**Product**
A tracked bomb disposal robot with a manipulator arm, driven by radio.

**Who needs it**
Police and army bomb squads. They must inspect, lift and disrupt suspect objects in streets, stairwells, trains and aircraft without sending a person.

**Performance**
- Load chart, measured level from the arm's lifting pivot: 20 kg at 600 mm, 5 kg at 1,440 mm, 3 kg at 1,730 mm
- Grip something 2.3 m above the ground
- Grip objects up to 100 mm wide
- 9 km/h on roads; climb 35° stairs
- 2 hours of mixed duty per charge

**Size and mass**
- Passes a 700 mm doorway as driven to the scene
- Passes a 450 mm aisle when stripped for it
- At most 130 kg with all its kit

**Environment and safety**
- IP65, −20 to +50 °C
- An emergency stop on the vehicle that needs no software

**Must carry or fit**
- Recoilless disruptor: 36 mm barrel, 2.2 kg
- Aiming camera: 34 mm barrel, 0.3 kg
- Firing unit: 0.3 kg
- Two exchange tools with 43.6 mm round shanks
- The squads' 26 V battery chargers

**Volume and cost**
- 60 robots a year
- Parts and labour below €60,000 each; all tooling together below €40,000

**Maker**
A special-vehicle firm with its own welding, sheet metal, machining, printing, electronics and assembly. Regular suppliers cast, forge, extrude, mould, cut gears, heat-treat and coat.

## Design

**What the loads come to**

I budget 102 kg. On 35° stairs that pulls back with 102 × 9.81 × sin 35° = 570 N. At the track's 113.5 mm driving radius this is 65 Nm, or 16 Nm for each of four drives.

I take the arm and its kit as 20 kg, centred 0.75 m from the shoulder: 147 Nm. Adding 5 kg at 1.44 m gives 218 Nm. With the arm extended and 3 kg at 1.73 m it is about 245 Nm.

**Four swinging tracks or two long ones**

Two fixed tracks climb stairs, but they scrub along their whole length in every turn and leave the shoulder 410 mm up. From there, a grip at 2.3 m needs 1.89 m of arm.

Four flippers do three jobs. Laid down, each puts a 336 mm straight run on the stairs, about one step pitch. Raised, they leave four wheels on a 390 mm wheelbase. Turned down, they lift the chassis 417 mm.

The road speed calls for the wheels. At 185 rpm the tracks reach only 7.9 km/h, while 286 mm tyres on the same shafts reach 10 km/h.

**Two drives through one corner**

Each corner needs a turning wheel inside a swinging flipper. A hub carrier bolts to the hull. The 25 mm drive shaft runs inside it in two bearings 45 mm apart, and the flipper hub runs outside it in two more, 36 mm apart.

The track motor gives 28 Nm, and 45 Nm at the peak. The slope alone needs 16 Nm, and I expect the tracks' own friction to raise that to about 24 Nm. A second winding gives the road speed.

Standing up asks 102/4 × 9.81 × 0.48 = 120 Nm of each flipper. A 320:1 gearmotor and a chain of 11 to 38 teeth give 136 Nm, and 201 Nm at the peak. The chain pull is 136/0.077 = 1.8 kN. The pinion has its own needle bearings, so this pull stays off the gearhead. A friction clutch slips at 230 to 260 Nm when a flipper is struck.

The flipper motors are longer than half the hull's width, so left and right lie one above the other, 54 mm apart.

**An arm that folds inside the flippers**

Two fixed links would each have to be 736 mm long to reach 1.73 m. Folded, their elbow would stand 462 mm behind the hull's middle, and the raised flippers end at 395 mm. Links of 625 mm with a 290 mm telescope keep the elbow at 355 mm.

The telescope's tubes are eight-sided, so they cannot twist. Acetal guides run with 0.4 mm of play. Over 40 K acetal outgrows aluminium by about 0.2 mm on this width, so 0.2 mm remains.

**Torque from turret to jaws**

- **Turret:** a 90 W gearmotor and an 18:70 gear pair give 58 Nm. The neck turns in one crossed roller bearing.
- **Shoulder:** 280 Nm mean and 480 Nm peak, against about 245 Nm. A planetary gear with 10 arcminutes of play would let the gripper drop 5 mm at full reach, so I use a strain wave set behind a 2:1 belt.
- **Elbow:** the same build one size smaller, 140 Nm mean and 200 Nm peak.
- **Telescope:** a 12 × 4 ball screw, 1,200 N.
- **Forearm roll:** a hollow actuator, 30 Nm. A separate bearing carries the forearm.
- **Wrist:** 30 Nm through a short enclosed chain. With 5 kg and a level hand it needs about 16 Nm.
- **Jaws:** the screw pulls with 1,300 N. With the jaws shut, each finger gets 650 × 17.7/69.6 = 165 N, and wide open about 250 N. The thread locks itself, so the grip holds without power.

**Sixty a year decides the processes**

A cast hull needs a pattern, and all its bores must still be machined. I mill the hull, housings and links from 6061, and the highly loaded flipper and finger parts from 7075. The arm tubes and battery sleeve are extruded, because dies for plain sections are cheap. The two drive covers and the four chain guards are printed in PA12. The tracks need the one large mould: rubber over endless aramid cords. All four corners share their parts.

Most shafts and all gears are steel, and the chain pinions are case-hardened because needles run on them. Motors, strain wave sets, bearings, chains, cameras, radio and wheels are bought.

**Power and wires**

The pack holds 26 V × 40 Ah = 1,040 Wh, which allows 520 W on average for two hours. The stop button cuts the coils of two relays in series and the enable line of the chassis drives, and the brakes close.

Arm power, CAN and video rise through a slip ring. They pass the hollow shoulder, a rolling loop in the telescope, then the hollow elbow, roll actuator and wrist. No wire crosses the endlessly turning gripper.

**Building and servicing it**

1. Flipper drives and drive boards go into the hull.
2. The four corners are built up from outside. Each flipper chain is joined beforehand and goes into its guard together with the flipper hub and the pinion.
3. Power board, computer and driving cameras follow, then the deck with the turret.
4. The battery goes on, then the arm from shoulder to hand. Wires are threaded before each lid closes.
5. Covers, radio and disruptor come last.

Two screws free the battery. Under it, a hatch with twelve screws opens to the fuses and plugs.

**Check against the brief**

The changes named below are not yet in the model: it still has the weaker jaw gearmotor, with the screw, bearing and fingers sized for it, the open places at the flipper chains, and flipper gearmotors slightly too weak for the mass drawn.

- **Load chart:** met straight ahead with the front flippers laid down, by estimate, except for the grip on 20 kg. The shoulder carries 245 of its 280 Nm. About the front flippers' tips, 0.65 m ahead of the hull's middle, the arm with 3 kg tips with about 165 Nm, and the other 82 kg hold with about 520 Nm. Missed to the side on tracks alone: 5 kg at 1.44 m would tip the robot over the track edge, so the computer shortens the reach there and on slopes. For the full chart the robot has to stand level and face the load; whether that will do is a question for the buyer.
- **20 kg at 600 mm:** missed on grip; met by the arm with limits. A level forearm asks about 150 Nm of the elbow, above its mean rating but below its peak. The hand must hang within about 30° of plumb. With the jaws nearly shut, rubber friction of 0.6 holds only 198 N against 196 N, so heavy finds should be hooked by a handle. Before release, a slower jaw gearmotor of twice the torque must raise the hold to 396 N, and the screw, its bearing and the fingers have to be recalculated for it, and its length checked against the wires that rise right behind the present motor. The wrist gearmotor's rating needs its maker's confirmation.
- **2.3 m height:** met, 2.62 m on the flipper tips.
- **100 mm grip:** met, 120 mm.
- **9 km/h:** met, 10 km/h on the wheels.
- **35° stairs:** not yet shown on torque. At the 116 kg drawn, the expected 24 Nm becomes 27 Nm, against 28 Nm rated and 45 Nm peak. The track friction in it must be measured; if it is higher, the track motors need a lower gear. Grip to be tested.
- **2 hours:** to be tested.
- **700 mm door:** met, 622 mm.
- **450 mm aisle:** met, 400 mm, but the wheels and their adapters must come off, with six screws per adapter.
- **130 kg:** met by estimate. The budget is 102 kg, but the parts as drawn add up to about 116 kg. At that mass, standing up takes 137 Nm per flipper, just over the rating. With the arm stretched out it would pass the peak, so the arm is drawn in first. Either the parts must lose weight or the flippers need stronger gearmotors.
- **IP65:** to be tested. The flipper chains hang below the belly, 60 mm above the ground, and bare they could draw in a hand. A fixed guard therefore closes each one round its edge and from behind, which leaves 53 mm above the ground. The track, 1.5 mm beside the chain, leaves no room for a closed one: at the pinion a gap of about 15 mm stays open beyond the track. With the wheels off, fingers can also reach the chain through the sprocket's windows, which are about 25 mm wide there, with the chain 55 mm behind their face. ISO 13857 asks for at least 120 mm behind openings this wide, so both places remain a hazard. Before release, the guard needs a lip across the gap at the pinion and the sprocket a plate over its windows, and a test finger must then show that the chain cannot catch a hand at either place.
- **−20 to +50 °C:** met for the telescope guides; the rest to be tested.
- **Emergency stop:** met by the circuit.
- **Disruptor, aiming camera, firing unit and tools:** met, with clamp bores of 36 and 34 mm, two M5 screws for the firing unit, and 44 mm magazine bores for the 43.6 mm shanks.
- **26 V chargers:** met on nominal voltage; their end voltage and current must be checked against the lithium-ion pack, and the charging plug has still to be matched.
- **Cost:** not costed, so neither limit is shown to be kept; parts, labour and tooling have to be priced. Shared corners, milled parts, simple dies and a single large mould serve it.

design.py (build123d, millimetres) builds the pieces and their assembly, and ends with product, the parts list, where each made piece names the folder of its shop programs. Its other words: bodies: what moves as one, the first standing still; joins: how the copies of a body hold; joints: a tree, each at 0 in the pose drawn; stops: copies that meet at the end of a range; loops: pins that close a linkage; couples: gears, screws, belts and cables; rolls: how it runs on the floor; springs: their two ends; order: each copy with the way it comes from, and how far; show: about six seconds of the product at work; along: threaded on before the wire is fixed; yearly: how many are made in a year; spec: the ratings, loads, sizes and flows of such a product; drives: what moves each axis; tools: tool points with their payload; harnesses: wires and cables with their ends, holds and runs, cut to length; tolerances: datums, sizes and fits that matter, by piece. Part 1 of 5:

FILE: design.py
"""Bomb disposal robot: four tracked flippers with add-on wheels, and a seven-axis arm with a telescope."""

import math
from collections import defaultdict, namedtuple
from contextlib import contextmanager
from functools import cache

from build123d import *


# ---------------------------------------------------------------- Axes and pose
# The chassis is drawn facing -x. In every link of the arm, X runs outward, Y is up when the link is level, and Z points to the robot's right.
WHEELBASE, HUB_HEIGHT = 390, 143
TURRET_X, SHOULDER_AHEAD, SHOULDER_HEIGHT = -210, 85, 410
UPPER_ARM, FOREARM, HAND, STROKE = 625, 625, 280, 290
UPPER_ARM_SIDE = 80
FLIPPER_ANGLE, FLIPPER_RANGE = 24, (-85, 80)
SHOULDER_ANGLE, SHOULDER_RANGE = 135, (-40, 165)
ELBOW_ANGLE, ELBOW_RANGE = -148, (-165, 55)
WRIST_ANGLE, WRIST_RANGE = -77, (-95, 120)
TURRET_SWING, ROLL_SWING = 205, 180
JAW_ANGLE, JAW_RANGE = 32, (-6, 49)
TURRET_CAMERA_TILT, ELBOW_CAMERA_TILT, CAMERA_TILT_RANGE, CAMERA_PAN = -85, 10, (-90, 90), 170

# ---------------------------------------------------------------- Screws and fits
PITCH = {2: 0.4, 3: 0.5, 4: 0.7, 5: 0.8, 6: 1, 8: 1.25, 16: 2, 20: 1}  # M20 is the fine thread of a bearing nut
CLEARANCE = {2: 2.4, 3: 3.4, 4: 4.5, 5: 5.5, 6: 6.6, 8: 9, 16: 17}
CAP_HEAD = {2: 3.8, 3: 5.5, 4: 7, 5: 8.5, 6: 10, 8: 13}
HEX_KEY = {2: 1.5, 3: 2.5, 4: 3, 5: 4, 6: 5, 8: 6}
LOW_HEAD_KEY = {3: 2, 4: 2.5, 5: 3, 6: 4, 8: 5}
SUNK_HEAD = 2.24  # ISO 10642, times the thread's diameter
LEAD_IN = 0.4
SLIP, MILLED_SLIP = 0.04, 0.14  # come off a spigot or sliding shaft; the second off a large milled one
TIGHT = 0.012  # goes on a shaft that is pressed in
SNUG = 0.01  # comes off a seat that holds its bearing without a cover (M6); journals are k6 and drawn at their nominal size
PUSH_FIT = 0.02  # comes off a journal that slides into its bearing by hand (g7), where no anvil could back the inner ring
PIN_GRIP, PIN_PLAY = 0.02, 0.03  # come off a hole that holds a dowel, and go on one that it slips into
NIP = 0.2  # the gap beside a clamped bearing ring, so that the screws draw on the ring at every tolerance
GASKET, GASKET_GAP = 1.5, 1.2  # flat rubber, squeezed by a fifth
# The other covers and flanges are closed with liquid sealant, and every screw is set in sealing thread locker; neither is drawn
LID, CLIP_EYE = 3, (-7.5, 3.8)


def around(circle, count, start=0, at=(0, 0)):
    """Points evenly spaced on a circle of that diameter."""
    return [polar(circle / 2, start + 360 * k / count, at) for k in range(count)]


def polar(radius, angle, at=(0, 0)):
    return at[0] + radius * math.cos(math.radians(angle)), at[1] + radius * math.sin(math.radians(angle))


def both(*points):
    """Each point with its twin across the X axis."""
    return [(x, side * y) for x, y in points for side in (-1, 1)]


def corners(half_x, half_y, at=(0, 0)):
    return [(at[0] + i * half_x, at[1] + j * half_y) for i in (-1, 1) for j in (-1, 1)]


# ---------------------------------------------------------------- Hull
HULL_X, HULL_Y, HULL_WALL, HULL_RAMP = 305, 112, 10, 45
BELLY, FLOOR, HULL_TOP = 75, 80, 197
CEILING, DECK_TOP = 209, 215
DECK_SCREWS = both((-300, 75), (300, 75), *[(x, HULL_Y - HULL_WALL / 2) for x in (-255, -135, -20, 135, 255)])
HATCH_X, HATCH_Y, HATCH_LAND, HATCH_T = (-21, 155), 87, 13, 3  # under the battery, over the fuses, boards and plugs
HATCH_SEAT, HATCH_SCREWS = DECK_TOP - 0.1 - HATCH_T, both((-30, 32), (164, 32), *[(x, 96) for x in range(-11, 146, 52)])
HATCH_GROOVE, HATCH_DRAINS = (1.5, 6), (15, 119)  # the groove's edges, from the opening
FOAM_T, FOAM_SEAT = 3, 2  # closed-cell foam, squeezed by a third
DRIVING_CAMERA_Z, LAMP_Y, LAMP_D, DRIVING_CAMERA_SCREW_Y = 160, 58, 24, 29
COMPUTER_X, COMPUTER_SCREW_Y = 135, 55
HULL_VENT = (0, 108)
TRAY_SCREWS, TRAY_H, TRAY_T, SPACER_H, POST_H, BOARD_T = corners(12, 88) + around(24, 2), 17, 3, 6, 45, 1.6
GAP_PAD, GAP_PAD_SEAT, GAP_PADS = (15, 24, 2.5), 2, corners(33.5, 24)  # under the bridges of a drive board
DRIVE_BOARD, DRIVE_BOARD_HOLES, DRIVE_BOARD_Y = (116, 92), corners(30, 41), 49
POWER_BOARD, POWER_BOARD_HOLES = (70, 190), corners(30, 90) + [(-30, 8), (30, -8)]
BATTERY_TERMINALS, TERMINAL_H = [(-27, -27), (-27, -7)], 7
NODE_BOARD, NODE_BOARD_HOLES = (52, 40), corners(22, 16)
DRIVE_SOCKETS, LACING_X, LACING_T = corners(48, 24), 56, 2

# ---------------------------------------------------------------- Plugs, from pin 1 on
BUS_PINS = ["ARM"] * 5 + ["GND"] * 5 + ["+12V", "GND", "CANH", "CANL", "VIDEO", "GND"]
SERVO_PINS = ["MOTOR", "MOTOR", "MOTOR", "GND", "GND", "GND", "CANH", "CANL"]
ACCESSORY_PINS = ["FEED", "GND", "CANH", "CANL", "VIDEO", "GND"]
DRIVING_CAMERA_PINS = ["+12V", "GND", "VIDEO", "GND"]
DRIVE_SUPPLY_PINS = ["DRIVE"] * 6 + ["GND"] * 6
DRIVE_CONTROL_PINS = ["+12V", "BRAKES", "RUN", "CANH", "CANL"]
ANGLE_SENSOR_PINS = ["+5V", "ANGLE", "GND"]
COMPUTER_PINS = ["+12V", "GND", "CANH", "CANL", "VIDEO", "GND", "FRONT", "GND", "REAR", "GND"]


def chassis_motor_pins(k):
    return [f"M{k}A", "BRAKES", f"BRAKE{k}", f"M{k}B", "+5V", f"ENC{k}A", f"ENC{k}B", "GND"]


def track_motor_pins(k):
    """A track motor has one plug for its current and one for its brake, encoder and winding switch."""
    pins = chassis_motor_pins(k)
    return [pins[0], pins[3]], pins[1:3] + pins[4:] + ["FAST"]


def renamed(pins, **names):
    return [names.get(net, net) for net in pins]


# ---------------------------------------------------------------- Deck load
DOCK_X, DOCK_Y, DOCK_TOP = (-90, -48), 102, 302
DOCK_SCREWS, DOCK_WELL = corners(11, 93, (-69, 0)), (-69, 0)
STOP_BUTTON_AT, MAIN_SWITCH_AT = both((-69, 62))
BATTERY_X, BATTERY_Y, BATTERY_H, BATTERY_Z, BATTERY_CAP, BATTERY_WALL = (-36, 276), 100, 78, 256, 12, 2.5
BATTERY_SCREWS, BATTERY_FEET = corners(94, 33), both((299, 35))
BATTERY_PINS, BATTERY_PIN_OUT = around(184, 2, 0, (0, -14)), 18  # they enter the dock 8 mm ahead of the contacts, and hold the battery's front end
HANDLE_SCREWS = around(100, 2, 0, (0, 10))
BATTERY_STUDS, BATTERY_SIDE_SCREWS, BATTERY_WALL_SCREWS = corners(93, 85, (0, 195)), [(-33, 60), (-33, 95)], [(-25, 60), (-25, 95)]
SIDE_CATCH_AT, TOP_CATCH_AT, CATCH_PITCH, CATCH_T = (-33, 145), (0, 200), 12, 2.5
BRACKET_SCREWS, BRACKET_T = [(-69, 252), (-69, 288)], 5
MAGAZINE_X, MAGAZINE_Z, MAGAZINE_SIZE, MAGAZINE_BORE = -15, 320, (80, 66, 105), 44
MAGAZINE_SCREWS, MAGAZINE_KNOBS = [(-31, 15), (-31, 85), (31, 15)], [(31, 23), (-31, -23)]

# ---------------------------------------------------------------- Corners: z runs outward from the hull's side
CARRIER_SPIGOT, CARRIER_END, CARRIER_SCREWS, TRACK_MOTOR_SCREWS = 90, 62, around(100, 6), around(76, 4, 45)
SHAFT_BEARING_Z, FLIPPER_BEARING_Z, SHAFT_FLANGE_D, SHAFT_END = (-2, 43), (12, 48), 76, 69
CARRIER_BORE, SHAFT_DRAW = 42, 0.5  # the drive shaft's end and step stay this far off the motor's output, so that the tie screw draws on the bearings
DISTANCE_TUBE_Z, DISTANCE_TUBE_D, DISTANCE_TUBE_BORE, DISTANCE_COLLAR_W = (SHAFT_BEARING_Z[0] + 12, SHAFT_BEARING_Z[1]), 31, 25.2, 5
Chain = namedtuple("Chain", "pitch roller tooth_w plate_h width pin_d pin_l")
FLIPPER_CHAIN = Chain(pitch=12.7, roller=8.51, tooth_w=7, plate_h=11.8, width=14.6, pin_d=4.45, pin_l=17)  # ISO 606 08B-1: it breaks at 18 kN, and is pulled with 1.8 kN, or 2.6 kN at the peak
WRIST_CHAIN = Chain(pitch=9.525, roller=6.35, tooth_w=5, plate_h=8.2, width=10.8, pin_d=3.28, pin_l=12.4)  # ISO 606 06B-1
CHAIN_WHEEL_TEETH, FLIPPER_PINION_TEETH, CHAIN_PINION_TEETH, CHAIN_Z = 38, 11, 13, 10.5
CHAIN_FACE = CHAIN_Z + FLIPPER_CHAIN.tooth_w
CHAIN_GUARD_GAP, CHAIN_GUARD_T, CHAIN_GUARD_H = 4, 3, 22  # the gap lets the eccentric move the pinion by 2 mm; the edge stays 2 mm off the track
CHAIN_GUARD_BORES, CHAIN_GUARD_SCREWS = (68, 31), [(68, -36), (68, 36), (-72, -40), (-147, 27)]  # the bores' radii clear the angle sensor and the eccentric's screws
NEEDLE_SEAT = 25.97  # 26 R6, as drawn cups want it in light metal
END_WASHER_T = 2  # DIN 7349
PINION_FILLET = 1  # behind the hardened teeth, against quench cracks
FLIPPER_MOTOR_BACK, FLIPPER_MOTOR_RISE, FLIPPER_MOTOR_Z, FLIPPER_MOTOR_SCREWS = 106.6, 27, -21, around(44, 4, 22.5)  # 44 links, which wrap the pinion by 121 degrees
THROW, ECCENTRIC_D, ECCENTRIC_END, ECCENTRIC_HOLES = 1, 32, 6, around(48, 8)  # turned on from hole to hole, the eccentric adds up to 2 mm to the chain's centres
FLIPPER_SHAFT_L, FLIPPER_PINION_Z = 27.5, FLIPPER_MOTOR_Z + 3
JOURNAL_D, NEEDLE_BORE = 20, 20.04  # HK20 drawn cups run on an h6 journal; pressed in, their needles enclose 20 F8
ECCENTRIC_AT, ANGLE_SENSOR_AT = (-FLIPPER_MOTOR_BACK - THROW, FLIPPER_MOTOR_RISE), (-62, 0)
CLUTCH_D, CLUTCH_BORE, CLUTCH_KEYS, CLUTCH_KEY_D, HUB_START, ARM_SEAT, ARM_BORE = 132, 100, around(104, 6), 12, 6, 36, 78
LINING_D, LINING_BORE, LINING_T, CLUTCH_PLATE_T, CLUTCH_SPRING_T, CLUTCH_SPRING_H = 126, 104, 1.5, 3, 2.5, 3.3
CLUTCH_SPRING_Z = CHAIN_FACE + LINING_T + CLUTCH_PLATE_T
ARM_SCREWS = around(92, 6, 30)
TRACK_MID, TRACK_W, TRACK_T, CLEAT_H, TRACK_LINKS = 56, 64, 5, 11, 61
TRACK_TOOTH_H, TRACK_TOOTH_W, GUIDE_GROOVE, GUIDE_FIN = 6, 42, 6, 5  # the sprocket's fin runs in a groove through the teeth
CORD_LINE, CORD_T, CORD_W = 2.5, 1, 58  # from the track's inner face; on this line, track and sprocket both have a pitch of 25.47
SPROCKET_R, SPROCKET_POCKETS, SPOKES, SPROCKET_Z = 111, 28, 16, (48, 78)
IDLER_R, IDLER_HOLES, IDLER_HOLE_D = 66, around(82, 6), 31
IDLER_SLEEVE_D, IDLER_SLEEVE_GRIP, IDLER_BEARING_Z = 34, 0.05, (11, 18)  # steering on the tips puts 1.2 kN on a bearing that stands 2.2 kN
IDLER_AXLE_END, IDLER_SCREW_Z = 24, 27.5
TIP_IDLER, LOW_IDLER = (480, 0), (157, -92)
ARM_DROOP, PIVOT_R = -3, 245
LOCK_PIN_X, TENSION_TRAVEL = 223, (-6, 6)  # the spring presses the track with 790 N, and with 1,230 to 360 N over this travel
SPRING_X, SPRING_L, SPRING_D, STOP_PIN_X, BOX_X, PLUNGER_T, TONGUE_T = 124, 53, 20, 190, (118, 208), 24, 12
SPRING_COVER_SCREWS = both((166, 17.5), (184, 17.5), (202, 17.5))
FRAME_T, FRAME_EYE, RAIL_W, RAIL_SEAT = 18, (PIVOT_R + 2, 20), 42, 44
LOWER_RAIL_SCREWS, UPPER_RAIL_SCREWS = (45, 168, 291), (-248, -42)
ADAPTER_SCREWS, SPROCKET_SCREWS, DRIVE_PINS, WHEEL_SEAT, WHEEL_SPIGOT, WHEEL_CAP_H = around(66, 6), around(66, 3, 30), around(43, 2), 160, 10, 14
TYRE_R, TYRE_W, TYRE_MID, TYRE_LUGS, RIM_D = 143, 104, 146, 14, 102  # 11 x 4.00-4

# ---------------------------------------------------------------- Turret: about its own axis, heights above the ground
PEDESTAL_TOP, TURRET_BEARING_Z, FLANGE_STEP, FLANGE_TOP, NECK_TOP = 255, 241, 263, 266, 345
PEDESTAL_SCREWS, PEDESTAL_PINS = both((-58, 55), (30, 83), (106, 86)), both((0, 73))  # the pins set the gears' centres
PEDESTAL_THREADS = both((66, 80), (98, 80))  # for accessories
FLANGE_SCREWS, TURRET_GEAR_SCREWS, NECK_SCREWS = around(150, 8, 22.5), around(64, 6), around(44, 6, 30)
TURRET_MODULE, TURRET_GEAR_TEETH, TURRET_PINION_TEETH = 1.5, 70, 18
TURRET_MOTOR_X, TURRET_MOTOR_Z, TURRET_MOTOR_SCREWS = TURRET_MODULE * (TURRET_GEAR_TEETH + TURRET_PINION_TEETH) / 2, 204, around(50, 4, 45)
TURRET_PINION_Z, TURRET_PINION_TEETH_Z, TURRET_PINION_SPAN = (-8, 23), (1, 15), 16  # the span is the room between its bearings in deck and pedestal
SLIP_RING_SCREWS = around(35, 3, 60)

# ---------------------------------------------------------------- Shoulder and elbow: one build in two sizes, inside
# The strain wave sets have the catalogue's faces of sizes 32 and 25. At a friction of 0.15, screws of class 12.9 hold the shoulder's circular spline
# with 1,050 Nm and its cup with 720 Nm (480 at the peak), and the elbow's with 490 and 300 Nm (200 at the peak).
Joint = namedtuple("Joint", "left right bore race race_w seal ring_d ring_screws spline_d spline_w spline_screws spline_m cup_d cup_l cup_boss cup_bore cup_screws cup_m cup_screw_l "
                            "hub_screws hub_m pins pin_d wire_bore motor_at motor_screws post_at")
SHOULDER = Joint(left=-47, right=38, bore=70, race=90, race_w=20, seal=77, ring_d=122, ring_screws=around(108, 6), spline_d=110, spline_w=20, spline_screws=around(100, 12, 15), spline_m=5,
                 cup_d=80, cup_l=44, cup_boss=52, cup_bore=26, cup_screws=around(40, 8, 22.5), cup_m=8, cup_screw_l=20,
                 hub_screws=around(58, 8, 22.5), hub_m=6, pins=around(54, 4, 45), pin_d=8, wire_bore=18, motor_at=(-99, 39.4), motor_screws=around(44, 4, 45), post_at=(-44, -26))
ELBOW = Joint(left=-34, right=34, bore=45, race=70, race_w=10, seal=55, ring_d=92, ring_screws=around(80, 6), spline_d=85, spline_w=14, spline_screws=around(75, 12, 15), spline_m=4,
              cup_d=62, cup_l=37, cup_boss=40, cup_bore=20, cup_screws=around(30, 8, 22.5), cup_m=6, cup_screw_l=16,
              hub_screws=around(36, 4, 45), hub_m=5, pins=around(35, 4), pin_d=5, wire_bore=14, motor_at=(71, 0), motor_screws=around(36, 4, 45), post_at=(52, -29))
PLATE_T, RING_T, HUB_LAND, HUB_FLANGE, HUB_SPIGOT, HUB_PIN_L, CUP_FLOOR, WIRE_TUBE_L, WAVE_GENERATOR_Z = 6, 5, 1, 3, 6, 20, 6, 94, 24
BELT_TAKE_UP, MOTOR_SCREW_WELL, WASHER_T = (-0.5, 1.5), 2.4, {5: 1, 6: 1.6}
BELT_PITCH, BELT_W, BELT_LINE, SMALL_PULLEY_TEETH, LARGE_PULLEY_TEETH = 5, 9, 0.57, 18, 36  # HTD 5M
HEAD_SHAPE = [(0, 0, 63), (-50, 75, 12), (-131, 75, 12), (-131, -53, 12), (-36, -53, 12)]
HEAD_TOP, HEAD_BOTTOM, HEAD_FLOOR = 87, NECK_TOP - SHOULDER_HEIGHT, 10
SHOULDER_PLATE_SCREWS = [polar(59, 60), polar(59, -60), (-139, -30), (-139, 55)]
SHOULDER_COVER_SCREWS, RADIO_SCREWS = [polar(55, a) for a in (-90, 0, 90)], corners(36, 67, (-98, 11))
SHOULDER_COVER_H, ELBOW_COVER_H, COVER_WALL, WELL_FLOOR, RADIO_T = 40, 36, 2.5, 4.6, 27
HEAD_NODE_AT, ELBOW_NODE_AT, HAND_NODE_AT = (-98, -34), (114, -12), (-27, 0)
ANTENNA_X, ANTENNA_FOOT = (-33, -185), -38
RADIO_SOCKET = (-127, 18)  # its lead passes 18 mm behind the motor's pulley
CAMERA_BASE, CAMERA_SCREWS, CAMERA_AXIS_H, ELBOW_CAMERA_X = 66, corners(27, 27), 124, 90
PORT_ANGLE, PORT_SCREW_Z = 48, (-31, 22)
PORT_COVER_AT, PORT_COVER_SCREWS, GRILLE_AT = (4.5, 46), corners(24, 11), (-8, 12)
GRILLE_SCREWS = corners(19, 19, GRILLE_AT)

# ---------------------------------------------------------------- Upper arm
ARM_INSIDE, ARM_FLOOR, ARM_OUTSIDE = 44, 54, 113
OUTER_TUBE, INNER_TUBE, FOREARM_TUBE, TUBE_WALL, TUBE_DIAGONAL = 62, 52, 56, 3, 7
INNER_TUBE_X, OUTER_TUBE_X, ROOT_END, ELBOW_HOUSING_X = (36, 481), (90, 504), 82, 470
ROOT_R, ROOT_HALF, ELBOW_R = 50, 36, 44
ELBOW_VENT = (530, 20)
ROOT_LID_SCREWS = [polar(46.5, a) for a in (75, 145, 215, 285)] + both((52, 31))
ELBOW_LID_SCREWS = both((476, 40), (555, 41), (UPPER_ARM, 41)) + [(UPPER_ARM + 41, 0)]
ROOT_TUBE_X, ELBOW_TUBE_X, TUBE_SCREW_SPREAD, SLIDER_SCREW_X, WIPER_SCREW_X = 62, 493, 9, 468, 98
NUT_PLATE_T, NUT_PLATE_PITCH, ROOT_ROWS = 5, 12, (-6.5, 6.5)
SOCKET_PLAY, BUSH_FLANGE, BUSH_L, BALL_SCREW_L = 0.1, 3, 30, 350  # the sockets are milled to suit each lot of tube
GUIDE_PLAY = 0.4  # at 20 C; acetal outgrows the tubes, and 0.2 is left round the slider at +60 C and in the bush at -20 C
WIPER_FLATS = OUTER_TUBE + 7
STRIP_X, STRIP_T, STRIP_SCREWS = (112, 466), 7, (125, 234, 343, 452)
SLIDER_SCREWS = [(-9, SLIDER_SCREW_X), (-1, SLIDER_SCREW_X)]
TRUNK_TUBE_D, TRUNK_TUBE_WALL = 8, 0.5
BALL_SCREW_Y, TRUNK_Y, TRUNK_TUBE_X, THRUST_SCREWS, NUT_SCREWS = 6, -17, (160, 508), around(30, 4, 45), around(32, 2)

# ---------------------------------------------------------------- Forearm
BLOCK_R, BLOCK_END, COLLAR_FLANGE, COLLAR_END, COLLAR_D = 46, 140, 147, 181, 68
ROLL_CASE_X, ROLL_BEARING_X, ROLL_RING_T, ROOT_FLOOR_X, ROLL_RING_SCREWS = 165, 171, 5, 192, around(61.5, 8, 22.5)
ELBOW_PLATE_SCREWS, ELBOW_COVER_SCREWS = both((38, 39), (135.5, 22)), both((-30, 26), (82, 39.5))
ELBOW_NOTCH = (66, -BLOCK_R, ELBOW.left - PLATE_T - 4)
COLLAR_SCREWS, ROLL_CASE_SCREWS, ROLL_OUTPUT_SCREWS = corners(26, 41.5), around(44, 8), around(21.5, 6)
FOREARM_TUBE_X, FOREARM_SCREW_X, FOREARM_THREADS = (194, 440), (206, 426), (235, 335, 380)  # screws blank these threads for accessories
LINK_X, LINK_WIRE_X, LINK_R, LINK_Z, LINK_FLOOR, BARREL_END, BARREL_MOUTH = 475, 454.5, 33, (-73, -38), -43, 48, 412
WRIST_MOTOR_X, WRIST_MOTOR_SCREWS, WRIST_TEETH, WRIST_CHAIN_Z, WRIST_SCREWS = 489.3, around(43.5, 4, 45), 14, -58, around(21, 6)  # 42 links of chain
WRIST_MOTOR_Z, WRIST_ECCENTRIC_L, WRIST_ECCENTRIC_AT = -27.5, 23, (WRIST_MOTOR_X - THROW, 0)
WRIST_CLAMP_CIRCLE, WRIST_CLAMP_STEP = 43, 45  # each slot spans the step between two holes, so the eccentric adds 0 to 2 mm to the chain's centres without steps
WRIST_CLAMP_HOLES = around(WRIST_CLAMP_CIRCLE, 360 // WRIST_CLAMP_STEP, WRIST_CLAMP_STEP / 2)
WRIST_FLANGE_T, WRIST_JOURNAL_Z, WRIST_PINION_END = WRIST_MOTOR_Z - LINK_Z[1], (3, WRIST_ECCENTRIC_L + 0.5), WRIST_MOTOR_Z - WRIST_CHAIN_Z
LINK_LID_SCREWS = both(polar(30, 135, (LINK_X, 0)), (520, 30), (580, 30), polar(30, 45, (FOREARM, 0)))
BARREL_LID_SCREWS = both(polar(30, 120, (LINK_X, 0)), polar(30, 45, (WRIST_MOTOR_X, 0)))
HOLDER_X, HOLDER_T, CLAMP_EAR, DISRUPTOR_AT, SIGHT_AT, FIRING_SCREWS, FIRING_Y = 170, 20, 12.5, (-146, -57), (-62, 70), (-58, -34), -62
DISRUPTOR_BACK = 38  # the disruptor swings and fires outside the antennas' plane
HOLDER_CLAMPS = [((0, 0), COLLAR_D, 1, 1), (DISRUPTOR_AT, 36, -1, -1), (SIGHT_AT, 34, 1, -1)]  # centre, bore, ears up or down, side of the screw's head

# ---------------------------------------------------------------- Hand and gripper
HAND_X, HAND_Y, HAND_Z, HAND_FLOOR, NOSE_T = (-54, 86), 35, (-31, 51), -24, 9
HAND_LID_SCREWS, NOSE_SCREWS = both((-38, 32), (16, 32), (68, 32)), both((24, 31.8), (-44, 31.8))
HAND_THREADS = [(56, 10), (36, 23)]  # screws blank these threads for accessories
HAND_CAMERA_SCREWS, HAND_CAMERA_WELL = [(12, -14), (12, 14)], (34, -8)
ROLL_MODULE, ROLL_GEAR_TEETH, ROLL_PINION_TEETH = 1, 45, 17
ROLL_SEAT_D, ROLL_FLAT = 24, 10.5  # the gear's seat on the gripper spindle, and its two flats from the axis
SPINDLE_START, ROLL_GEAR_Z, ROLL_GEAR_W, SPINDLE_BEARING_Z, SPINDLE_NUT_T = 60, 67, 10, (88, 81), 6
ROLL_PINION_Z, ROLL_PINION_TEETH_Z, MOTOR_BOSS_T = (60, 84), (66, 78), 9
ROLL_PINION_GRIP = 0.009  # goes on its pressed journal (8 m5)
ROLL_MOTOR_Z, MOTOR_PLATE_X = ROLL_MODULE * (ROLL_GEAR_TEETH + ROLL_PINION_TEETH) / 2, 56
NOSE_POSTS, RETAINER_SCREWS = both((-22, 22)), around(51, 4, 45)
ROLL_MOTOR_SCREWS, JAW_MOTOR_SCREWS, PALM_SCREWS = around(26, 2, 90), around(19, 2), around(44, 2, 90)
PALM_X, PALM_T, LINK_T, FINGER_T, PIN_D = 106, 34, 14, 24, 5
CRANK_PIVOT, LINK_PIVOT, LINK_L, CRANK_ARM, CRANK_NOSE = (132, 32), (157, 14), 70, 20, 8
CRANK_SET = -90 - sum(JAW_RANGE) / 2
GRIP_L, GRIP_V, PAD_L, PAD_T = 44, 12, 21, 3  # two pads on each finger make a crosswise V, in which a pipe cannot swing
JAW_BLADE, BLADE_PLAY, FINGER_PLATE_SCREWS = 4.2, 0.1, corners(10, 7)
JAW_THREAD_Z, JAW_RELIEF = (PALM_X + 0.5, 150), 2.5
JAW_NUT_FLATS, JAW_NUT_T = 13, 6.8  # ISO 4032 M8

# bore, outside, width, grams, name
BEARINGS = {"6005": (25, 47, 12, 80, "ball bearing 6005-2RS 25x47x12"), "6811": (55, 72, 9, 83, "ball bearing 6811-2RS 55x72x9"), "6902": (15, 28, 7, 16, "ball bearing 6902-2RS 15x28x7"),
            "6804": (20, 32, 7, 18, "BEARING 6804"), "688": (8, 16, 5, 4, "BEARING 688"),
            "71806": (30, 42, 7, 26, "angular contact ball bearing 71806-2RS 30x42x7, matched for light preload"), "308": (8, 22, 11, 20, "double-row angular contact ball bearing 30/8-2RS 8x22x11"),
            "71814": (70, 90, 10, 130, "angular contact ball bearing 71814 70x90x10"), "RB8016": (80, 120, 16, 700, "crossed roller bearing RB8016 80x120x16"),
            "RB4510": (45, 70, 10, 150, "crossed roller bearing RB4510 45x70x10"), "RB3010": (30, 55, 10, 120, "crossed roller bearing RB3010 UU 30x55x10")}


# ================================================================ Sketches
ALONG_X = Plane(origin=(0, 0, 0), x_dir=(0, 0, -1), z_dir=(1, 0, 0))  # looks down a link: its x is the link's left, its y the link's up
FLIP = Rot(180, 0, 0)


def outline(points, radius=0):
    """A polygon with round corners; a third number in a point is that corner's own radius."""
    spots = [Vector(p[0], p[1]) for p in points]
    turns = []
    for k, here in enumerate(spots):
        r = points[k][2] if len(points[k]) > 2 else radius
        back, on = (spots[k - 1] - here).normalized(), (spots[(k + 1) % len(spots)] - here).normalized()
        half = math.radians(back.get_angle(on)) / 2
        turns.append([here + back * r / math.tan(half), here + (back + on).normalized() * (r / math.sin(half) - r), here + on * r / math.tan(half)] if r else [here])
    if sum(a.cross(b).Z for a, b in zip(spots, spots[1:] + spots[:1])) < 0:
        turns = [turn[::-1] for turn in turns[::-1]]
    return closed(turns)


def closed(turns):
    """The face within corners (one point) and arcs (three points), joined by straight lines."""
    edges = []
    for turn, following in zip(turns, turns[1:] + turns[:1]):
        if len(turn) == 3:
            edges.append(Edge.make_three_point_arc(*turn))
        if (Vector(turn[-1]) - Vector(following[0])).length > 1e-6:
            edges.append(Edge.make_line(turn[-1], following[0]))
    return Sketch([Face(Wire(edges))])


def tangent(a, b):
    """The angle at which a band that runs anticlockwise leaves circle a (x, y, r) for circle b."""
    return math.degrees(math.atan2(b[1] - a[1], b[0] - a[0]) - math.acos((a[2] - b[2]) / math.dist(a[:2], b[:2])))


def wrap(circles, grow=0):
    """What a taut band encloses round circles (x, y, r), listed anticlockwise."""
    turns = []
    for k, circle in enumerate(circles):
        meets = tangent(circles[k - 1], circle)
        sweep = (tangent(circle, circles[(k + 1) % len(circles)]) - meets) % 360
        turns.append([polar(circle[2] + grow, meets + sweep * share, circle) for share in (0, 0.5, 1)])
    return closed(turns)


def rect(x0, x1, y0, y1, radius=0):
    return outline([(x0, y0), (x1, y0), (x1, y1), (x0, y1)], radius)


def oblong(a, b, width):
    return wrap([(*a, width / 2), (*b, width / 2)])


def discs(d, points=((0, 0),)):
    with BuildSketch() as sketch:
        with Locations(*points):
            Circle(d / 2)
    return sketch.sketch


def mirrored(half, radius=0):
    """An outline that is symmetric about the X axis, from its upper half."""
    return outline(half + [(p[0], -p[1], *p[2:]) for p in half[::-1]], radius)


def repeated(sketch, places):
    return Sketch([place * face for place in places for face in sketch.faces()])


def wheel_of(sketch, count):
    return repeated(sketch, [Rot(0, 0, 360 * k / count) for k in range(count)])


def octagon(flats):
    """The section of the arm's tubes."""
    half = flats / 2
    side = (flats + TUBE_DIAGONAL) / math.sqrt(2) - half
    return mirrored([(half, side), (side, half), (-side, half), (-half, side)], 6)


def round_end(centre, radius, end):
    """A bar along X, round about centre and cut square at end."""
    way = 1 if end < centre else -1
    return closed([[(centre, -way * radius), (centre + way * radius, 0), (centre, way * radius)], [(end, way * radius)], [(end, -way * radius)]])


def flatted_bore(d, flat):
    """A broached bore for a shaft whose flat lies at that distance on +X."""
    return discs(d + 2 * SLIP) & rect(-d, flat + SLIP, -d, d)


def roll_gear_bore():
    return flatted_bore(ROLL_SEAT_D, ROLL_FLAT) & rect(-ROLL_FLAT - SLIP, ROLL_SEAT_D, -ROLL_SEAT_D, ROLL_SEAT_D)


def arc_slot(radius, start, end, width):
    middle, half = (start + end) / 2, width / 2
    outer, inner = ([polar(radius + side * half, angle) for angle in (start, middle, end)[::side]] for side in (1, -1))
    return closed([outer, [outer[-1], polar(half, end + 90, polar(radius, end)), inner[0]], inner, [inner[-1], polar(half, start - 90, polar(radius, start)), outer[0]]])


def spline(play=0):
    """ISO 14, 6 x 11 x 14; the play comes off the shaft."""
    return discs(11 - play) + (wheel_of(rect(4, 8, play / 2 - 1.5, 1.5 - play / 2), 6) & discs(14 - play))


def chain_radius(chain, teeth):
    return chain.pitch / 2 / math.sin(math.pi / teeth)


def chain_tips(chain, teeth):
    """The diameter over the teeth, within ISO 606."""
    return round(2 * chain_radius(chain, teeth) + 0.6 * chain.roller)


def pulley_radius(teeth):
    return BELT_PITCH * teeth / math.tau - BELT_LINE


def chain_gaps(chain, teeth):
    """The ISO 606 tooth gaps of a chain wheel, the first on +X: a roller seat between two round flanks."""
    centre, bed, flank, half = (chain_radius(chain, teeth), 0), 0.51 * chain.roller, 0.12 * chain.roller * (teeth + 2), 61 - 45 / teeth
    pivot, sweep = polar(bed + flank, 180 - half, centre), math.degrees(0.7 * chain.roller / flank)
    upper = [polar(flank, share * sweep - half, pivot) for share in (1, 0.5, 0)]
    lower = [(x, -y) for x, y in upper[::-1]]
    return wheel_of(closed([upper, [upper[-1], polar(bed, 180, centre), lower[0]], lower, [(centre[0] + chain.roller, 0)]]), teeth)


def pulley_grooves(teeth):
    r = pulley_radius(teeth)
    return wheel_of(wrap([(r - 0.6, 0, 1.6), (r + 1, 0, 1.9)]), teeth)


def seats(first, second, span, pitch):
    """Where the rollers or teeth of a band lie that runs round two wheels (radius, teeth), the second at x = span."""
    a, b = (0, 0, first[0]), (span, 0, second[0])
    leaves = -tangent(a, b)
    on_first = [polar(a[2], t) for t in (360 * k / first[1] for k in range(first[1])) if leaves <= t <= 360 - leaves]
    on_second = [polar(b[2], t, b) for t in (360 * k / second[1] for k in range(-second[1], second[1])) if abs(t) <= leaves]
    start, end = Vector(polar(a[2], leaves)), Vector(polar(b[2], leaves, b))
    before, after = (start - Vector(on_first[0])).length, (end - Vector(on_second[-1])).length
    run = before + (end - start).length + after
    count = round(run / pitch)
    free = [start + (end - start).normalized() * (run * k / count - before) for k in range(1, count)]
    return on_first + on_second + both(*[(p.X, p.Y) for p in free])


def gear_gaps(module, teeth):
    """The tooth gaps of a 20 degree spur gear with 0.05 modules of backlash; a tooth stands on +X."""
    pitch, pressure = module * teeth / 2, math.radians(20)
    base, root, top = pitch * math.cos(pressure), pitch - 1.25 * module, pitch + 1.1 * module
    start = max(base, root)

    def half_gap(r):
        angle = math.acos(base / r)
        return math.degrees((math.pi / 2 + 0.05) / teeth + math.tan(angle) - angle - math.tan(pressure) + pressure)

    flank = [polar(r, half_gap(r)) for r in (start, (start + top) / 2, top)]
    foot = [[polar(root, half_gap(start))]] if root < start else []
    upper = [flank[::-1]] + foot
    lower = [[(x, -y) for x, y in turn[::-1]] for turn in upper[::-1]]
    return Rot(0, 0, 180 / teeth) * wheel_of(closed(lower + [[(top + module, 0)]] + upper), teeth)


# ================================================================ Features, used inside a BuildPart
def pad(sketch, z0, z1, on=Plane.XY, mode=Mode.ADD):
    extrude(on.offset(min(z0, z1)).location * sketch, abs(z1 - z0), dir=on.z_dir, mode=mode)


def pocket(sketch, z0, z1, on=Plane.XY):
    pad(sketch, z0, z1, on, Mode.SUBTRACT)


def drilled(d, points, z0, z1, on=Plane.XY):
    pocket(discs(d, points), z0, z1, on)


def spun(profile, mode=Mode.ADD):
    """A body of revolution about Z from (radius, z) or (radius, z, corner radius)."""
    return revolve(Plane.XZ * outline(profile), Axis.Z, mode=mode)


def turned(outside, inside=None, lead=LEAD_IN):
    """A turned body. Outside and bore read z, diameter, z, diameter, ... z; every outer corner gets a lead-in."""
    def stairs(row):
        return [(row[k] / 2, row[k + step]) for k in range(1, len(row), 2) for step in (-1, 1)]

    spots = [Vector(p) for p in stairs(outside) + (stairs(inside)[::-1] if inside else [(0, outside[-1]), (0, outside[0])])]
    profile = []
    for k, here in enumerate(spots):
        back, on = spots[k - 1] - here, spots[(k + 1) % len(spots)] - here
        if lead and here.X > 0 and on.cross(back).Z > 0 and min(back.length, on.length) > 3.5 * lead:
            profile += [here + back.normalized() * lead, here + on.normalized() * lead]
        else:
            profile.append(here)
    spun([(p.X, p.Y) for p in profile])


def sunk(profile, points, z, depth, on):
    """Holes of that (radius, depth) profile, from the face at z toward the sign of depth."""
    tool = Solid.revolve((Plane.XZ * outline([(r, math.copysign(1, depth) * h) for r, h in profile])).face(), 360, Axis.Z)
    add([on.location * Pos(x, y, z) * tool for x, y in points], mode=Mode.SUBTRACT)


def tapped(m, points, z, depth, on=Plane.XY):
    """Blind threads; the tap drill runs two pitches further."""
    core, thread = (m - PITCH[m]) / 2, abs(depth)
    floor = thread + 2 * PITCH[m]
    sunk([(0, 0), (m / 2, 0), (m / 2, thread), (core, thread), (core, floor), (0, floor + 0.36 * core)], points, z, depth, on)


def countersunk(m, points, z, depth, on=Plane.XY):
    head, hole = SUNK_HEAD * m / 2, CLEARANCE[m] / 2
    sunk([(0, 0), (head, 0), (hole, head - hole), (hole, abs(depth)), (0, abs(depth))], points, z, depth, on)


def counterbored(m, points, z, depth, head_depth, on=Plane.XY):
    head, hole = CAP_HEAD[m] / 2 + 0.5, CLEARANCE[m] / 2
    sunk([(0, 0), (head, 0), (head, head_depth), (hole, head_depth), (hole, abs(depth)), (0, abs(depth))], points, z, depth, on)


def seat(d, z, depth, points=((0, 0),), on=Plane.XY):
    """A bore with a lead-in at its mouth."""
    sunk([(0, 0), (d / 2 + LEAD_IN, 0), (d / 2, LEAD_IN), (d / 2, abs(depth)), (0, abs(depth))], points, z, depth, on)


def rim_at(part, z):
    """The outer edges of the level face at that height."""
    return [edge for face in part.faces().filter_by(Plane.XY) if abs(face.center().Z - z) < 1e-6 for edge in face.outer_wire().edges()]


def ring(outside, bore, z0, z1):
    with BuildPart() as part:
        turned([z0, outside, z1], [z0, bore, z1], 0)
    return part.part


def lid(shape, screws, z, way):
    """A flat lid with a round edge and holes for M3 screws, lying on the face at z."""
    with BuildPart() as part:
        pad(shape, z, z + way * LID)
        fillet(rim_at(part, z + way * LID), 1)
        drilled(CLEARANCE[3], screws, z, z + way * LID)
    return part.part


def bare_board(size, holes):
    with BuildPart() as part:
        pad(rect(-size[0] / 2, size[0] / 2, -size[1] / 2, size[1] / 2, 4), 0, BOARD_T)
        drilled(3.2, holes, 0, BOARD_T)
    return part.part


# ================================================================ Standard parts
def hexagon(flats):
    return outline(around(flats / math.cos(math.pi / 6), 6))


@cache
def make_cap_screw(m, length):
    with BuildPart() as part:
        turned([-length, m, 0, CAP_HEAD[m], m], lead=0)
        pocket(hexagon(HEX_KEY[m]), 0.45 * m, m)
    return part.part


@cache
def make_sunk_screw(m, length):
    head = SUNK_HEAD * m / 2
    with BuildPart() as part:
        spun([(0, -length), (m / 2, -length), (m / 2, m / 2 - head), (head, 0), (0, 0)])
        pocket(hexagon(LOW_HEAD_KEY[m]), -0.44 * m, 0)
    return part.part


@cache
def make_button_screw(m, length):
    with BuildPart() as part:
        spun([(0, -length), (m / 2, -length), (m / 2, 0), (0.95 * m, 0), (0.86 * m, 0.22 * m), (0.42 * m, 0.55 * m), (0, 0.55 * m)])
        pocket(hexagon(LOW_HEAD_KEY[m]), 0.2 * m, m)
    return part.part


@cache
def make_set_screw(m, length):
    with BuildPart() as part:
        turned([-length, m, 0])
        pocket(hexagon(m / 2), -0.4 * length, 0)
    return part.part


@cache
def make_grille_screw():
    with BuildPart() as part:
        spun([(0, -6.5), (0.3, -6.5), (1.45, -4.2), (1.45, 0), (2.75, 0), (2.75, 1.4), (1.8, 2.4), (0, 2.4)])
        pocket(rect(-1.4, 1.4, -0.35, 0.35) + rect(-0.35, 0.35, -1.4, 1.4), 1.1, 2.4)
    return part.part


@cache
def make_wheel_bolt():
    with BuildPart() as part:
        pad(hexagon(24), 0, 10)
        spun([(0, 0), (14, 0), (14, 8.5), (12, 10), (0, 10)], Mode.INTERSECT)
        pad(discs(16), -35, 0)
    return part.part


@cache
def make_dowel(d, length):
    with BuildPart() as part:
        turned([0, d, length])
    return part.part


@cache
def make_ring(bore, outside, width):
    """Washers and lip seals."""
    return ring(outside, bore, 0, width)


@cache
def make_circlip(groove, outside, width):
    with BuildPart() as part:
        turned([0, outside, width], [0, groove, width], 0)
        pocket(rect(0, outside, -groove / 12, groove / 12), 0, width)
    return part.part


@cache
def make_bearing_ring(code, which):
    bore, outside, width = BEARINGS[code][:3]
    split = bore + (0.44 if code.startswith("RB") else 0.36) * (outside - bore)
    return ring(split, bore, 0, width) if which == "inner" else ring(outside, split + 0.1, 0, width)


@cache
def make_spacer(height):
    with BuildPart() as part:
        pad(hexagon(5), 0, height)
        pad(discs(3), -5, 0)
        drilled(3, [(0, 0)], height - 5.2, height)
    return part.part


@cache
def make_tie_mount():
    """An adhesive mount; the tie passes under its bridge."""
    with BuildPart() as part:
        pad(rect(-6, 6, -5, 5), 0, 1)
        pad(rect(-4, 4, -2.5, 2.5), 1, 3.5)
        pocket(rect(-2, 2, -3, 3), 1, 2.5)
    return part.part


@cache
def make_cable_clip():
    """A P-clip; the bundle runs along X."""
    with BuildPart() as part:
        pad(discs(8.6, [CLIP_EYE]) + rect(CLIP_EYE[0], 4, 0, 2), -4, 4, Plane.YZ)
        drilled(6.4, [CLIP_EYE], -4, 4, Plane.YZ)
        drilled(3.2, [(0, 0)], 0, 2)
    return part.part


@cache
def make_cable_bush():
    """For an 11 mm hole in a 5 mm wall."""
    with BuildPart() as part:
        turned([-5, 11.08, 0, 12.6, 1], [-5, 9.6, 1], 0)
    return part.part


@cache
def make_grommet():
    """Split; it fills a notch in a cover's edge."""
    with BuildPart() as part:
        pad(round_end(0, 3.15, -4), -COVER_WALL - 1, 0)
        pad(round_end(0, 4.5, -4), 0, 1)
        drilled(3.1, [(0, 0)], -COVER_WALL - 1, 1)
    return part.part


def motor_case(stages, pilot, shaft, m, screws):
    """A gearmotor behind its flange face at z = 0. Stages are (diameter, length): gearhead, motor, brake, encoder."""
    row, z = [0, pilot - SLIP, 2], 0
    for d, length in stages:
        z -= length
        row = [z, d] + row
    with BuildPart() as part:
        turned(row, lead=0.5)
        drilled(shaft + 0.1, [(0, 0)], -12, 2)
        drilled(m, screws, -10, 0)
    return part.part


def flatted_shaft(d, length):
    """A motor's output, with a flat on +X for a set screw."""
    with BuildPart() as part:
        turned([-12, d, length])
        pocket(rect(d / 2 - 0.5, d, -d, d), 4, length)
    return part.part

def splined_shaft(collar, length):
    """A gearhead's output, with an M5 end thread. It floats in its pinion, which has bearings of its own."""
    with BuildPart() as part:
        turned([-12, collar, 3])
        pad(spline(2 * SLIP), 3, length)
        drilled(5, [(0, 0)], length - 13, length)
    return part.part


# ================================================================ Hull
SIDE = Plane.XZ  # x and height; its z points to the robot's left
END = Plane.YZ  # y and height; its z points to the rear


def on_side(end, side, points, at=(0, 0)):
    """Where points about a hub lie on the hull's side; the left and right flipper motors lie one above the other."""
    return [(end * (WHEELBASE / 2 + at[0] + x), HUB_HEIGHT - end * side * (at[1] + y)) for x, y in points]


def hull_plan(inset=0):
    return rect(inset - HULL_X, HULL_X - inset, inset - HULL_Y, HULL_Y - inset, 14 if inset else 8)


@cache
def make_hull():
    inner = HULL_Y - HULL_WALL
    with BuildPart() as part:
        pad(hull_plan(), BELLY, HULL_TOP)
        for end in (-1, 1):
            pocket(outline([(end * HULL_X, BELLY), (end * HULL_X, BELLY + HULL_RAMP), (end * (HULL_X - HULL_RAMP), BELLY)]), -HULL_Y, HULL_Y, SIDE)
            drilled(LAMP_D + 0.5, [(y, DRIVING_CAMERA_Z) for y in (-LAMP_Y, 0, LAMP_Y)], end * HULL_X, end * (HULL_X - HULL_WALL), END)
            drilled(CLEARANCE[4], [(s * DRIVING_CAMERA_SCREW_Y, DRIVING_CAMERA_Z) for s in (-1, 1)], end * HULL_X, end * (HULL_X - HULL_WALL), END)
        pocket(hull_plan(HULL_WALL), FLOOR + 38, HULL_TOP)
        for rise in (30, 20, 10, 0):  # the floor steps up over the ramps
            pocket(rect(-257 - rise, 257 + rise, -inner, inner, 14), FLOOR + rise, HULL_TOP)
        for side in (-1, 1):
            face, through = -side * HULL_Y, side * HULL_WALL
            for end in (-1, 1):
                seat(CARRIER_SPIGOT, face, through, on_side(end, side, [(0, 0)]), SIDE)
                drilled(5, on_side(end, side, CARRIER_SCREWS), face, face + through, SIDE)
                seat(ECCENTRIC_D, face, through, on_side(end, side, [ECCENTRIC_AT]), SIDE)
                countersunk(5, on_side(end, side, ECCENTRIC_HOLES[1::2], ECCENTRIC_AT), face, through, SIDE)
                drilled(8, on_side(end, side, [ANGLE_SENSOR_AT]), face, face + through, SIDE)
                tapped(3, on_side(end, side, CHAIN_GUARD_SCREWS), face, side * 6, SIDE)
        drilled(8, [HULL_VENT], inner, HULL_Y, SIDE)
        tapped(5, DECK_SCREWS, HULL_TOP, -12)
        drilled(4, TRAY_SCREWS, BELLY, FLOOR)
        countersunk(5, both((COMPUTER_X, COMPUTER_SCREW_Y)), BELLY, FLOOR - BELLY)
    return part.part


@cache
def make_vent():
    with BuildPart() as part:
        turned([-7, 8, 0, 12, 5], lead=0)
        pad(hexagon(13), 0, 3)
    return part.part


@cache
def make_deck_gasket():
    with BuildPart() as part:
        pad(hull_plan() - hull_plan(HULL_WALL), 0, GASKET)
        drilled(CLEARANCE[5], DECK_SCREWS, 0, GASKET)
    return part.part


def hatch_shape(grow=0):
    return rect(HATCH_X[0] - grow, HATCH_X[1] + grow, -HATCH_Y - grow, HATCH_Y + grow, 6 + grow)


@cache
def make_hatch():
    with BuildPart() as part:
        pad(hatch_shape(HATCH_LAND - 0.3), 0, HATCH_T)
        countersunk(3, HATCH_SCREWS, HATCH_T, -HATCH_T)
    return part.part


@cache
def make_hatch_gasket():
    """Lies in a groove inside the screws. The hatch seats on metal, and the foam's 0.4 N/mm bow it by 0.01 mm."""
    with BuildPart() as part:
        pad(hatch_shape(HATCH_GROOVE[1] - 0.25) - hatch_shape(HATCH_GROOVE[0] + 0.25), 0, FOAM_T)
    return part.part


@cache
def make_deck():
    underside, turret, inner = HULL_TOP + GASKET_GAP, Plane(origin=(TURRET_X, 0, 0)), HULL_Y - HULL_WALL
    pinion = Plane(origin=(TURRET_X + TURRET_MOTOR_X, 0, 0))
    with BuildPart() as part:
        pad(hull_plan(), underside, DECK_TOP)
        pocket(hull_plan(HULL_WALL), underside, CEILING - 5.5)
        for x0, x1 in ((HULL_WALL - HULL_X, HATCH_X[0] - HATCH_LAND - 3), (HATCH_X[1] + HATCH_LAND + 3, HULL_X - HULL_WALL)):
            pocket(rect(x0, x1, -inner, inner, 14), underside, CEILING)
        pocket(hatch_shape(), underside, DECK_TOP)
        pocket(hatch_shape(HATCH_LAND), HATCH_SEAT, DECK_TOP)
        pocket(hatch_shape(HATCH_GROOVE[1]) - hatch_shape(HATCH_GROOVE[0]), HATCH_SEAT - FOAM_SEAT, HATCH_SEAT)
        for x in HATCH_DRAINS:  # the recess drains to both sides
            pocket(rect(x - 6, x + 6, -HULL_Y, HULL_Y), HATCH_SEAT, DECK_TOP)
        tapped(3, HATCH_SCREWS, HATCH_SEAT, -6)
        drilled(CLEARANCE[5], DECK_SCREWS + DOCK_SCREWS, underside, DECK_TOP)
        for x, y in DECK_SCREWS:  # each head lies in a notch of the rim
            pocket(oblong((x, y), (1.05 * x, y) if abs(y) < DOCK_Y else (x, 1.1 * y), 11), DECK_TOP - 7, DECK_TOP)
        drilled(CLEARANCE[6], PEDESTAL_SCREWS, CEILING, DECK_TOP, turret)
        drilled(6 + PIN_PLAY, PEDESTAL_PINS, CEILING, DECK_TOP, turret)
        drilled(18, [(0, 0)], CEILING, DECK_TOP, turret)
        drilled(3, SLIP_RING_SCREWS, CEILING, DECK_TOP, turret)
        pad(discs(60), TURRET_MOTOR_Z, CEILING, pinion)
        seat(22, TURRET_MOTOR_Z, DECK_TOP - TURRET_MOTOR_Z, on=pinion)
        drilled(28, [(0, 0)], DECK_TOP - 8, DECK_TOP, pinion)
        seat(32 - SNUG, DECK_TOP, -7, on=pinion)
        countersunk(4, TURRET_MOTOR_SCREWS, DECK_TOP, TURRET_MOTOR_Z - DECK_TOP, pinion)
        pocket(Pos(DOCK_WELL) * rect(-14, 14, -72, 72, 9), CEILING, DECK_TOP)
        tapped(5, BATTERY_FEET, DECK_TOP, -11)
    return part.part


@cache
def make_board_tray():
    """Lies flat on the hull's floor, and leads the bridges' heat into it from the lands under the gap pads."""
    holes = [(x, y + side * DRIVE_BOARD_Y) for x, y in DRIVE_BOARD_HOLES for side in (-1, 1)]
    with BuildPart() as part:
        pad(rect(-41, 41, -96, 96, 3), 0, TRAY_T)
        for y0, y1 in ((-96, -58), (-40, 40), (58, 96)):
            pad(wheel_of(rect(26, 41, y0, y1, 3), 2), TRAY_T, TRAY_H - GAP_PAD_SEAT)
        pad(discs(7, holes), TRAY_T, TRAY_H)
        pocket(wheel_of(rect(-18, 18, 12, 76, 8), 2), 0, TRAY_T)
        drilled(CLEARANCE[4], TRAY_SCREWS, 0, TRAY_T)
        tapped(3, holes, TRAY_H, -7)
    return part.part


@cache
def make_gap_pad():
    with BuildPart() as part:
        pad(rect(-GAP_PAD[0] / 2, GAP_PAD[0] / 2, -GAP_PAD[1] / 2, GAP_PAD[1] / 2), 0, GAP_PAD[2])
    return part.part


@cache
def make_lacing_bar():
    """The leads are tied to the bridges between its slots."""
    with BuildPart() as part:
        pad(mirrored([(LACING_X + 7, 96, 14), (24, 96), (24, 84), (LACING_X - 7, 84)], 3), 0, LACING_T)
        pocket(repeated(rect(-3, 3, -1.5, 1.5, 1), [Pos(LACING_X, 10 * k + 5) for k in range(-8, 8)]), 0, LACING_T)
        drilled(CLEARANCE[3], POWER_BOARD_HOLES[2:4], 0, LACING_T)
    return part.part


@cache
def make_drive_board():
    return bare_board(DRIVE_BOARD, DRIVE_BOARD_HOLES)


@cache
def make_power_board():
    return bare_board(POWER_BOARD, POWER_BOARD_HOLES)


@cache
def make_node_board():
    return bare_board(NODE_BOARD, NODE_BOARD_HOLES)


@cache
def make_computer():
    with BuildPart() as part:
        pad(rect(-15, 15, -75, 75, 3), 0, 75)
        pocket(repeated(rect(12, 15, -2, 2), [Pos(0, 10 * k) for k in range(-6, 7)]), 8, 75)
        drilled(5, both((0, COMPUTER_SCREW_Y)), 0, 10)
    return part.part


CAMERA_FACE, CAMERA_EYES = rect(-76, 76, -17, 17, 6), [(x, 0) for x in (-LAMP_Y, 0, LAMP_Y)]


@cache
def make_driving_camera():
    """A camera between two lamps; the three look through the hull's end wall."""
    with BuildPart() as part:
        pad(CAMERA_FACE, -20, 0)
        pad(discs(LAMP_D, CAMERA_EYES), 0, HULL_WALL + 3)
        drilled(LAMP_D - 6, CAMERA_EYES, HULL_WALL + 1, HULL_WALL + 3)
        drilled(4, around(2 * DRIVING_CAMERA_SCREW_Y, 2), -11, 0)
    return part.part


@cache
def make_camera_gasket():
    with BuildPart() as part:
        pad(CAMERA_FACE, 0, GASKET)
        drilled(LAMP_D + 0.5, CAMERA_EYES, 0, GASKET)
        drilled(CLEARANCE[4], around(2 * DRIVING_CAMERA_SCREW_Y, 2), 0, GASKET)
    return part.part


# ================================================================ Battery and magazines
@cache
def make_battery_dock():
    with BuildPart() as part:
        pad(rect(*DOCK_X, -DOCK_Y, DOCK_Y, 4), DECK_TOP, DOCK_TOP)
        fillet(rim_at(part, DOCK_TOP), 3)
        pocket(rect(DOCK_X[0] + 4, DOCK_X[1] - 5, -84, 84, 11), DECK_TOP, DOCK_TOP - 4)
        tapped(5, DOCK_SCREWS, DECK_TOP, 12)
        drilled(16.5, [STOP_BUTTON_AT, MAIN_SWITCH_AT], DOCK_TOP - 4, DOCK_TOP)  # 16 mm panel holes
        sunk([(0, 0), (5.05, 0), (3.05, 2), (3.05, BATTERY_PIN_OUT + 1), (0, BATTERY_PIN_OUT + 1)], [(y, BATTERY_Z + z) for y, z in BATTERY_PINS], DOCK_X[1], -1, END)
        pocket(rect(-20, 20, BATTERY_Z - 10, BATTERY_Z + 10, 5), DOCK_X[1] - 5, DOCK_X[1], END)
        countersunk(4, [(y, BATTERY_Z) for y in (-28, 28)], DOCK_X[1], -5, END)
        for side in (-1, 1):
            tapped(6, BRACKET_SCREWS, side * DOCK_Y, -side * 13, SIDE)
    return part.part


@cache
def make_battery_socket():
    with BuildPart() as part:
        pad(rect(-35, 35, -13, 13, 4), -8, 0)
        pad(rect(-19.8, 19.8, -9.8, 9.8, 5), -16, 5)
        pad(discs(6, around(18, 2)), 5, 15)
        chamfer(rim_at(part, 15), 1.5)
        drilled(4, around(56, 2), -8, 0)
    return part.part


@cache
def make_stop_button():
    with BuildPart() as part:
        spun([(0, -28), (8, -28), (8, 0), (11, 0), (11, 5), (7, 5), (7, 10), (15, 10), (15, 20, 5), (0, 20)])
    return part.part


@cache
def make_main_switch():
    with BuildPart() as part:
        turned([-28, 16, 0, 19, 2], lead=0)
        drilled(13, [(0, 0)], 1.5, 2)
    return part.part


@cache
def make_ring_nut():
    return ring(21, 16, 0, 4)


def battery_section():
    """The extruded sleeve's outline and its hollow; the corners are left full for the end screws."""
    y, z, wall = BATTERY_Y, BATTERY_H / 2, BATTERY_WALL
    beads = [p for at in (36, -36) for p in ((at + 3, z), (at + 2, z + 1), (at - 2, z + 1), (at - 3, z))]
    seam = [(y, 10 - z), (y - 0.8, 11 - z), (y, 12 - z)]
    outer = [(y - 2, -z), (y, 2 - z), *seam, (y, z - 2), (y - 2, z), *beads, (2 - y, z), (-y, z - 2), *[(-u, v) for u, v in seam[::-1]], (-y, 2 - z), (2 - y, -z)]
    y, z = y - wall, z - wall
    return outer, [(y - 13, -z), (y, 13 - z), (y, z - 13), (y - 13, z), (13 - y, z), (-y, z - 13), (-y, 13 - z), (13 - y, -z)]


@cache
def make_battery_sleeve():
    outer, hollow = battery_section()
    length = BATTERY_X[1] - BATTERY_X[0]
    with BuildPart() as part:
        pad(outline(outer) - outline(hollow), 0, length)
        tapped(4, BATTERY_SCREWS, 0, 11)
        tapped(4, BATTERY_SCREWS, length, -11)
        tapped(4, BATTERY_STUDS, -BATTERY_H / 2, 5.5, Plane.XZ)
        for side in (-1, 1):
            tapped(3, BATTERY_SIDE_SCREWS + around(CATCH_PITCH, 2, 90, SIDE_CATCH_AT), side * BATTERY_Y, -side * 7, Plane.YZ)
            drilled(3, BATTERY_WALL_SCREWS, side * BATTERY_Y, side * (BATTERY_Y - 8), Plane.YZ)
        drilled(3, around(CATCH_PITCH, 2, 90, TOP_CATCH_AT), -BATTERY_H / 2, BATTERY_WALL - BATTERY_H / 2, Plane.XZ)
    return part.part


@cache
def make_battery_catch():
    """A second battery latches behind three of these."""
    with BuildPart() as part:
        pad(rect(-4.5, 4.5, -14, 14, 2), 0, CATCH_T)
        drilled(CLEARANCE[3], around(CATCH_PITCH, 2, 90), 0, CATCH_T)
    return part.part


@cache
def make_battery_stud():
    """A second battery hooks onto four of these."""
    with BuildPart() as part:
        turned([-4.4, 4, 0, 8, 2, 16, 4.5])
    return part.part


@cache
def make_battery_handle():
    half = HANDLE_SCREWS[0][0]
    with BuildPart() as part:
        pad(outline([(half + 5, 0), (half + 5, 40, 14), (-half - 5, 40, 14), (-half - 5, 0), (5 - half, 0), (5 - half, 32, 5), (half - 5, 32, 5), (half - 5, 0)]), -6, 6, Plane.XZ)
        drilled(5, around(2 * half, 2), 0, 11)
    return part.part


def battery_seal_shape(grow=0):
    return rect(-42 - grow, 42 + grow, -21 - grow, 21 + grow, 12 + grow) - rect(grow - 34, 34 - grow, grow - 13, 13 - grow, 4 - grow)


@cache
def make_battery_seal():
    """Closed-cell foam round the contacts; the cones of the foot screws draw the battery onto it."""
    with BuildPart() as part:
        pad(battery_seal_shape(), 0, FOAM_T)
    return part.part


def battery_cap_shape():
    return rect(-BATTERY_Y, BATTERY_Y, DECK_TOP - BATTERY_Z, BATTERY_H / 2 + 1, 3)


@cache
def make_battery_front():
    with BuildPart() as part:
        pad(battery_cap_shape(), -BATTERY_CAP, 0)
        pocket(rect(-20, 20, -10, 10, 5), -BATTERY_CAP, 0)
        pocket(repeated(rect(-29, 29, -30, 30, 8), [Pos(-56, 0), Pos(56, 0)]), -8, 0)
        countersunk(4, BATTERY_SCREWS, -BATTERY_CAP, BATTERY_CAP)
        drilled(6 - PIN_GRIP, BATTERY_PINS, -BATTERY_CAP, 0)
        pocket(battery_seal_shape(0.5), -BATTERY_CAP, FOAM_SEAT - BATTERY_CAP)
    return part.part
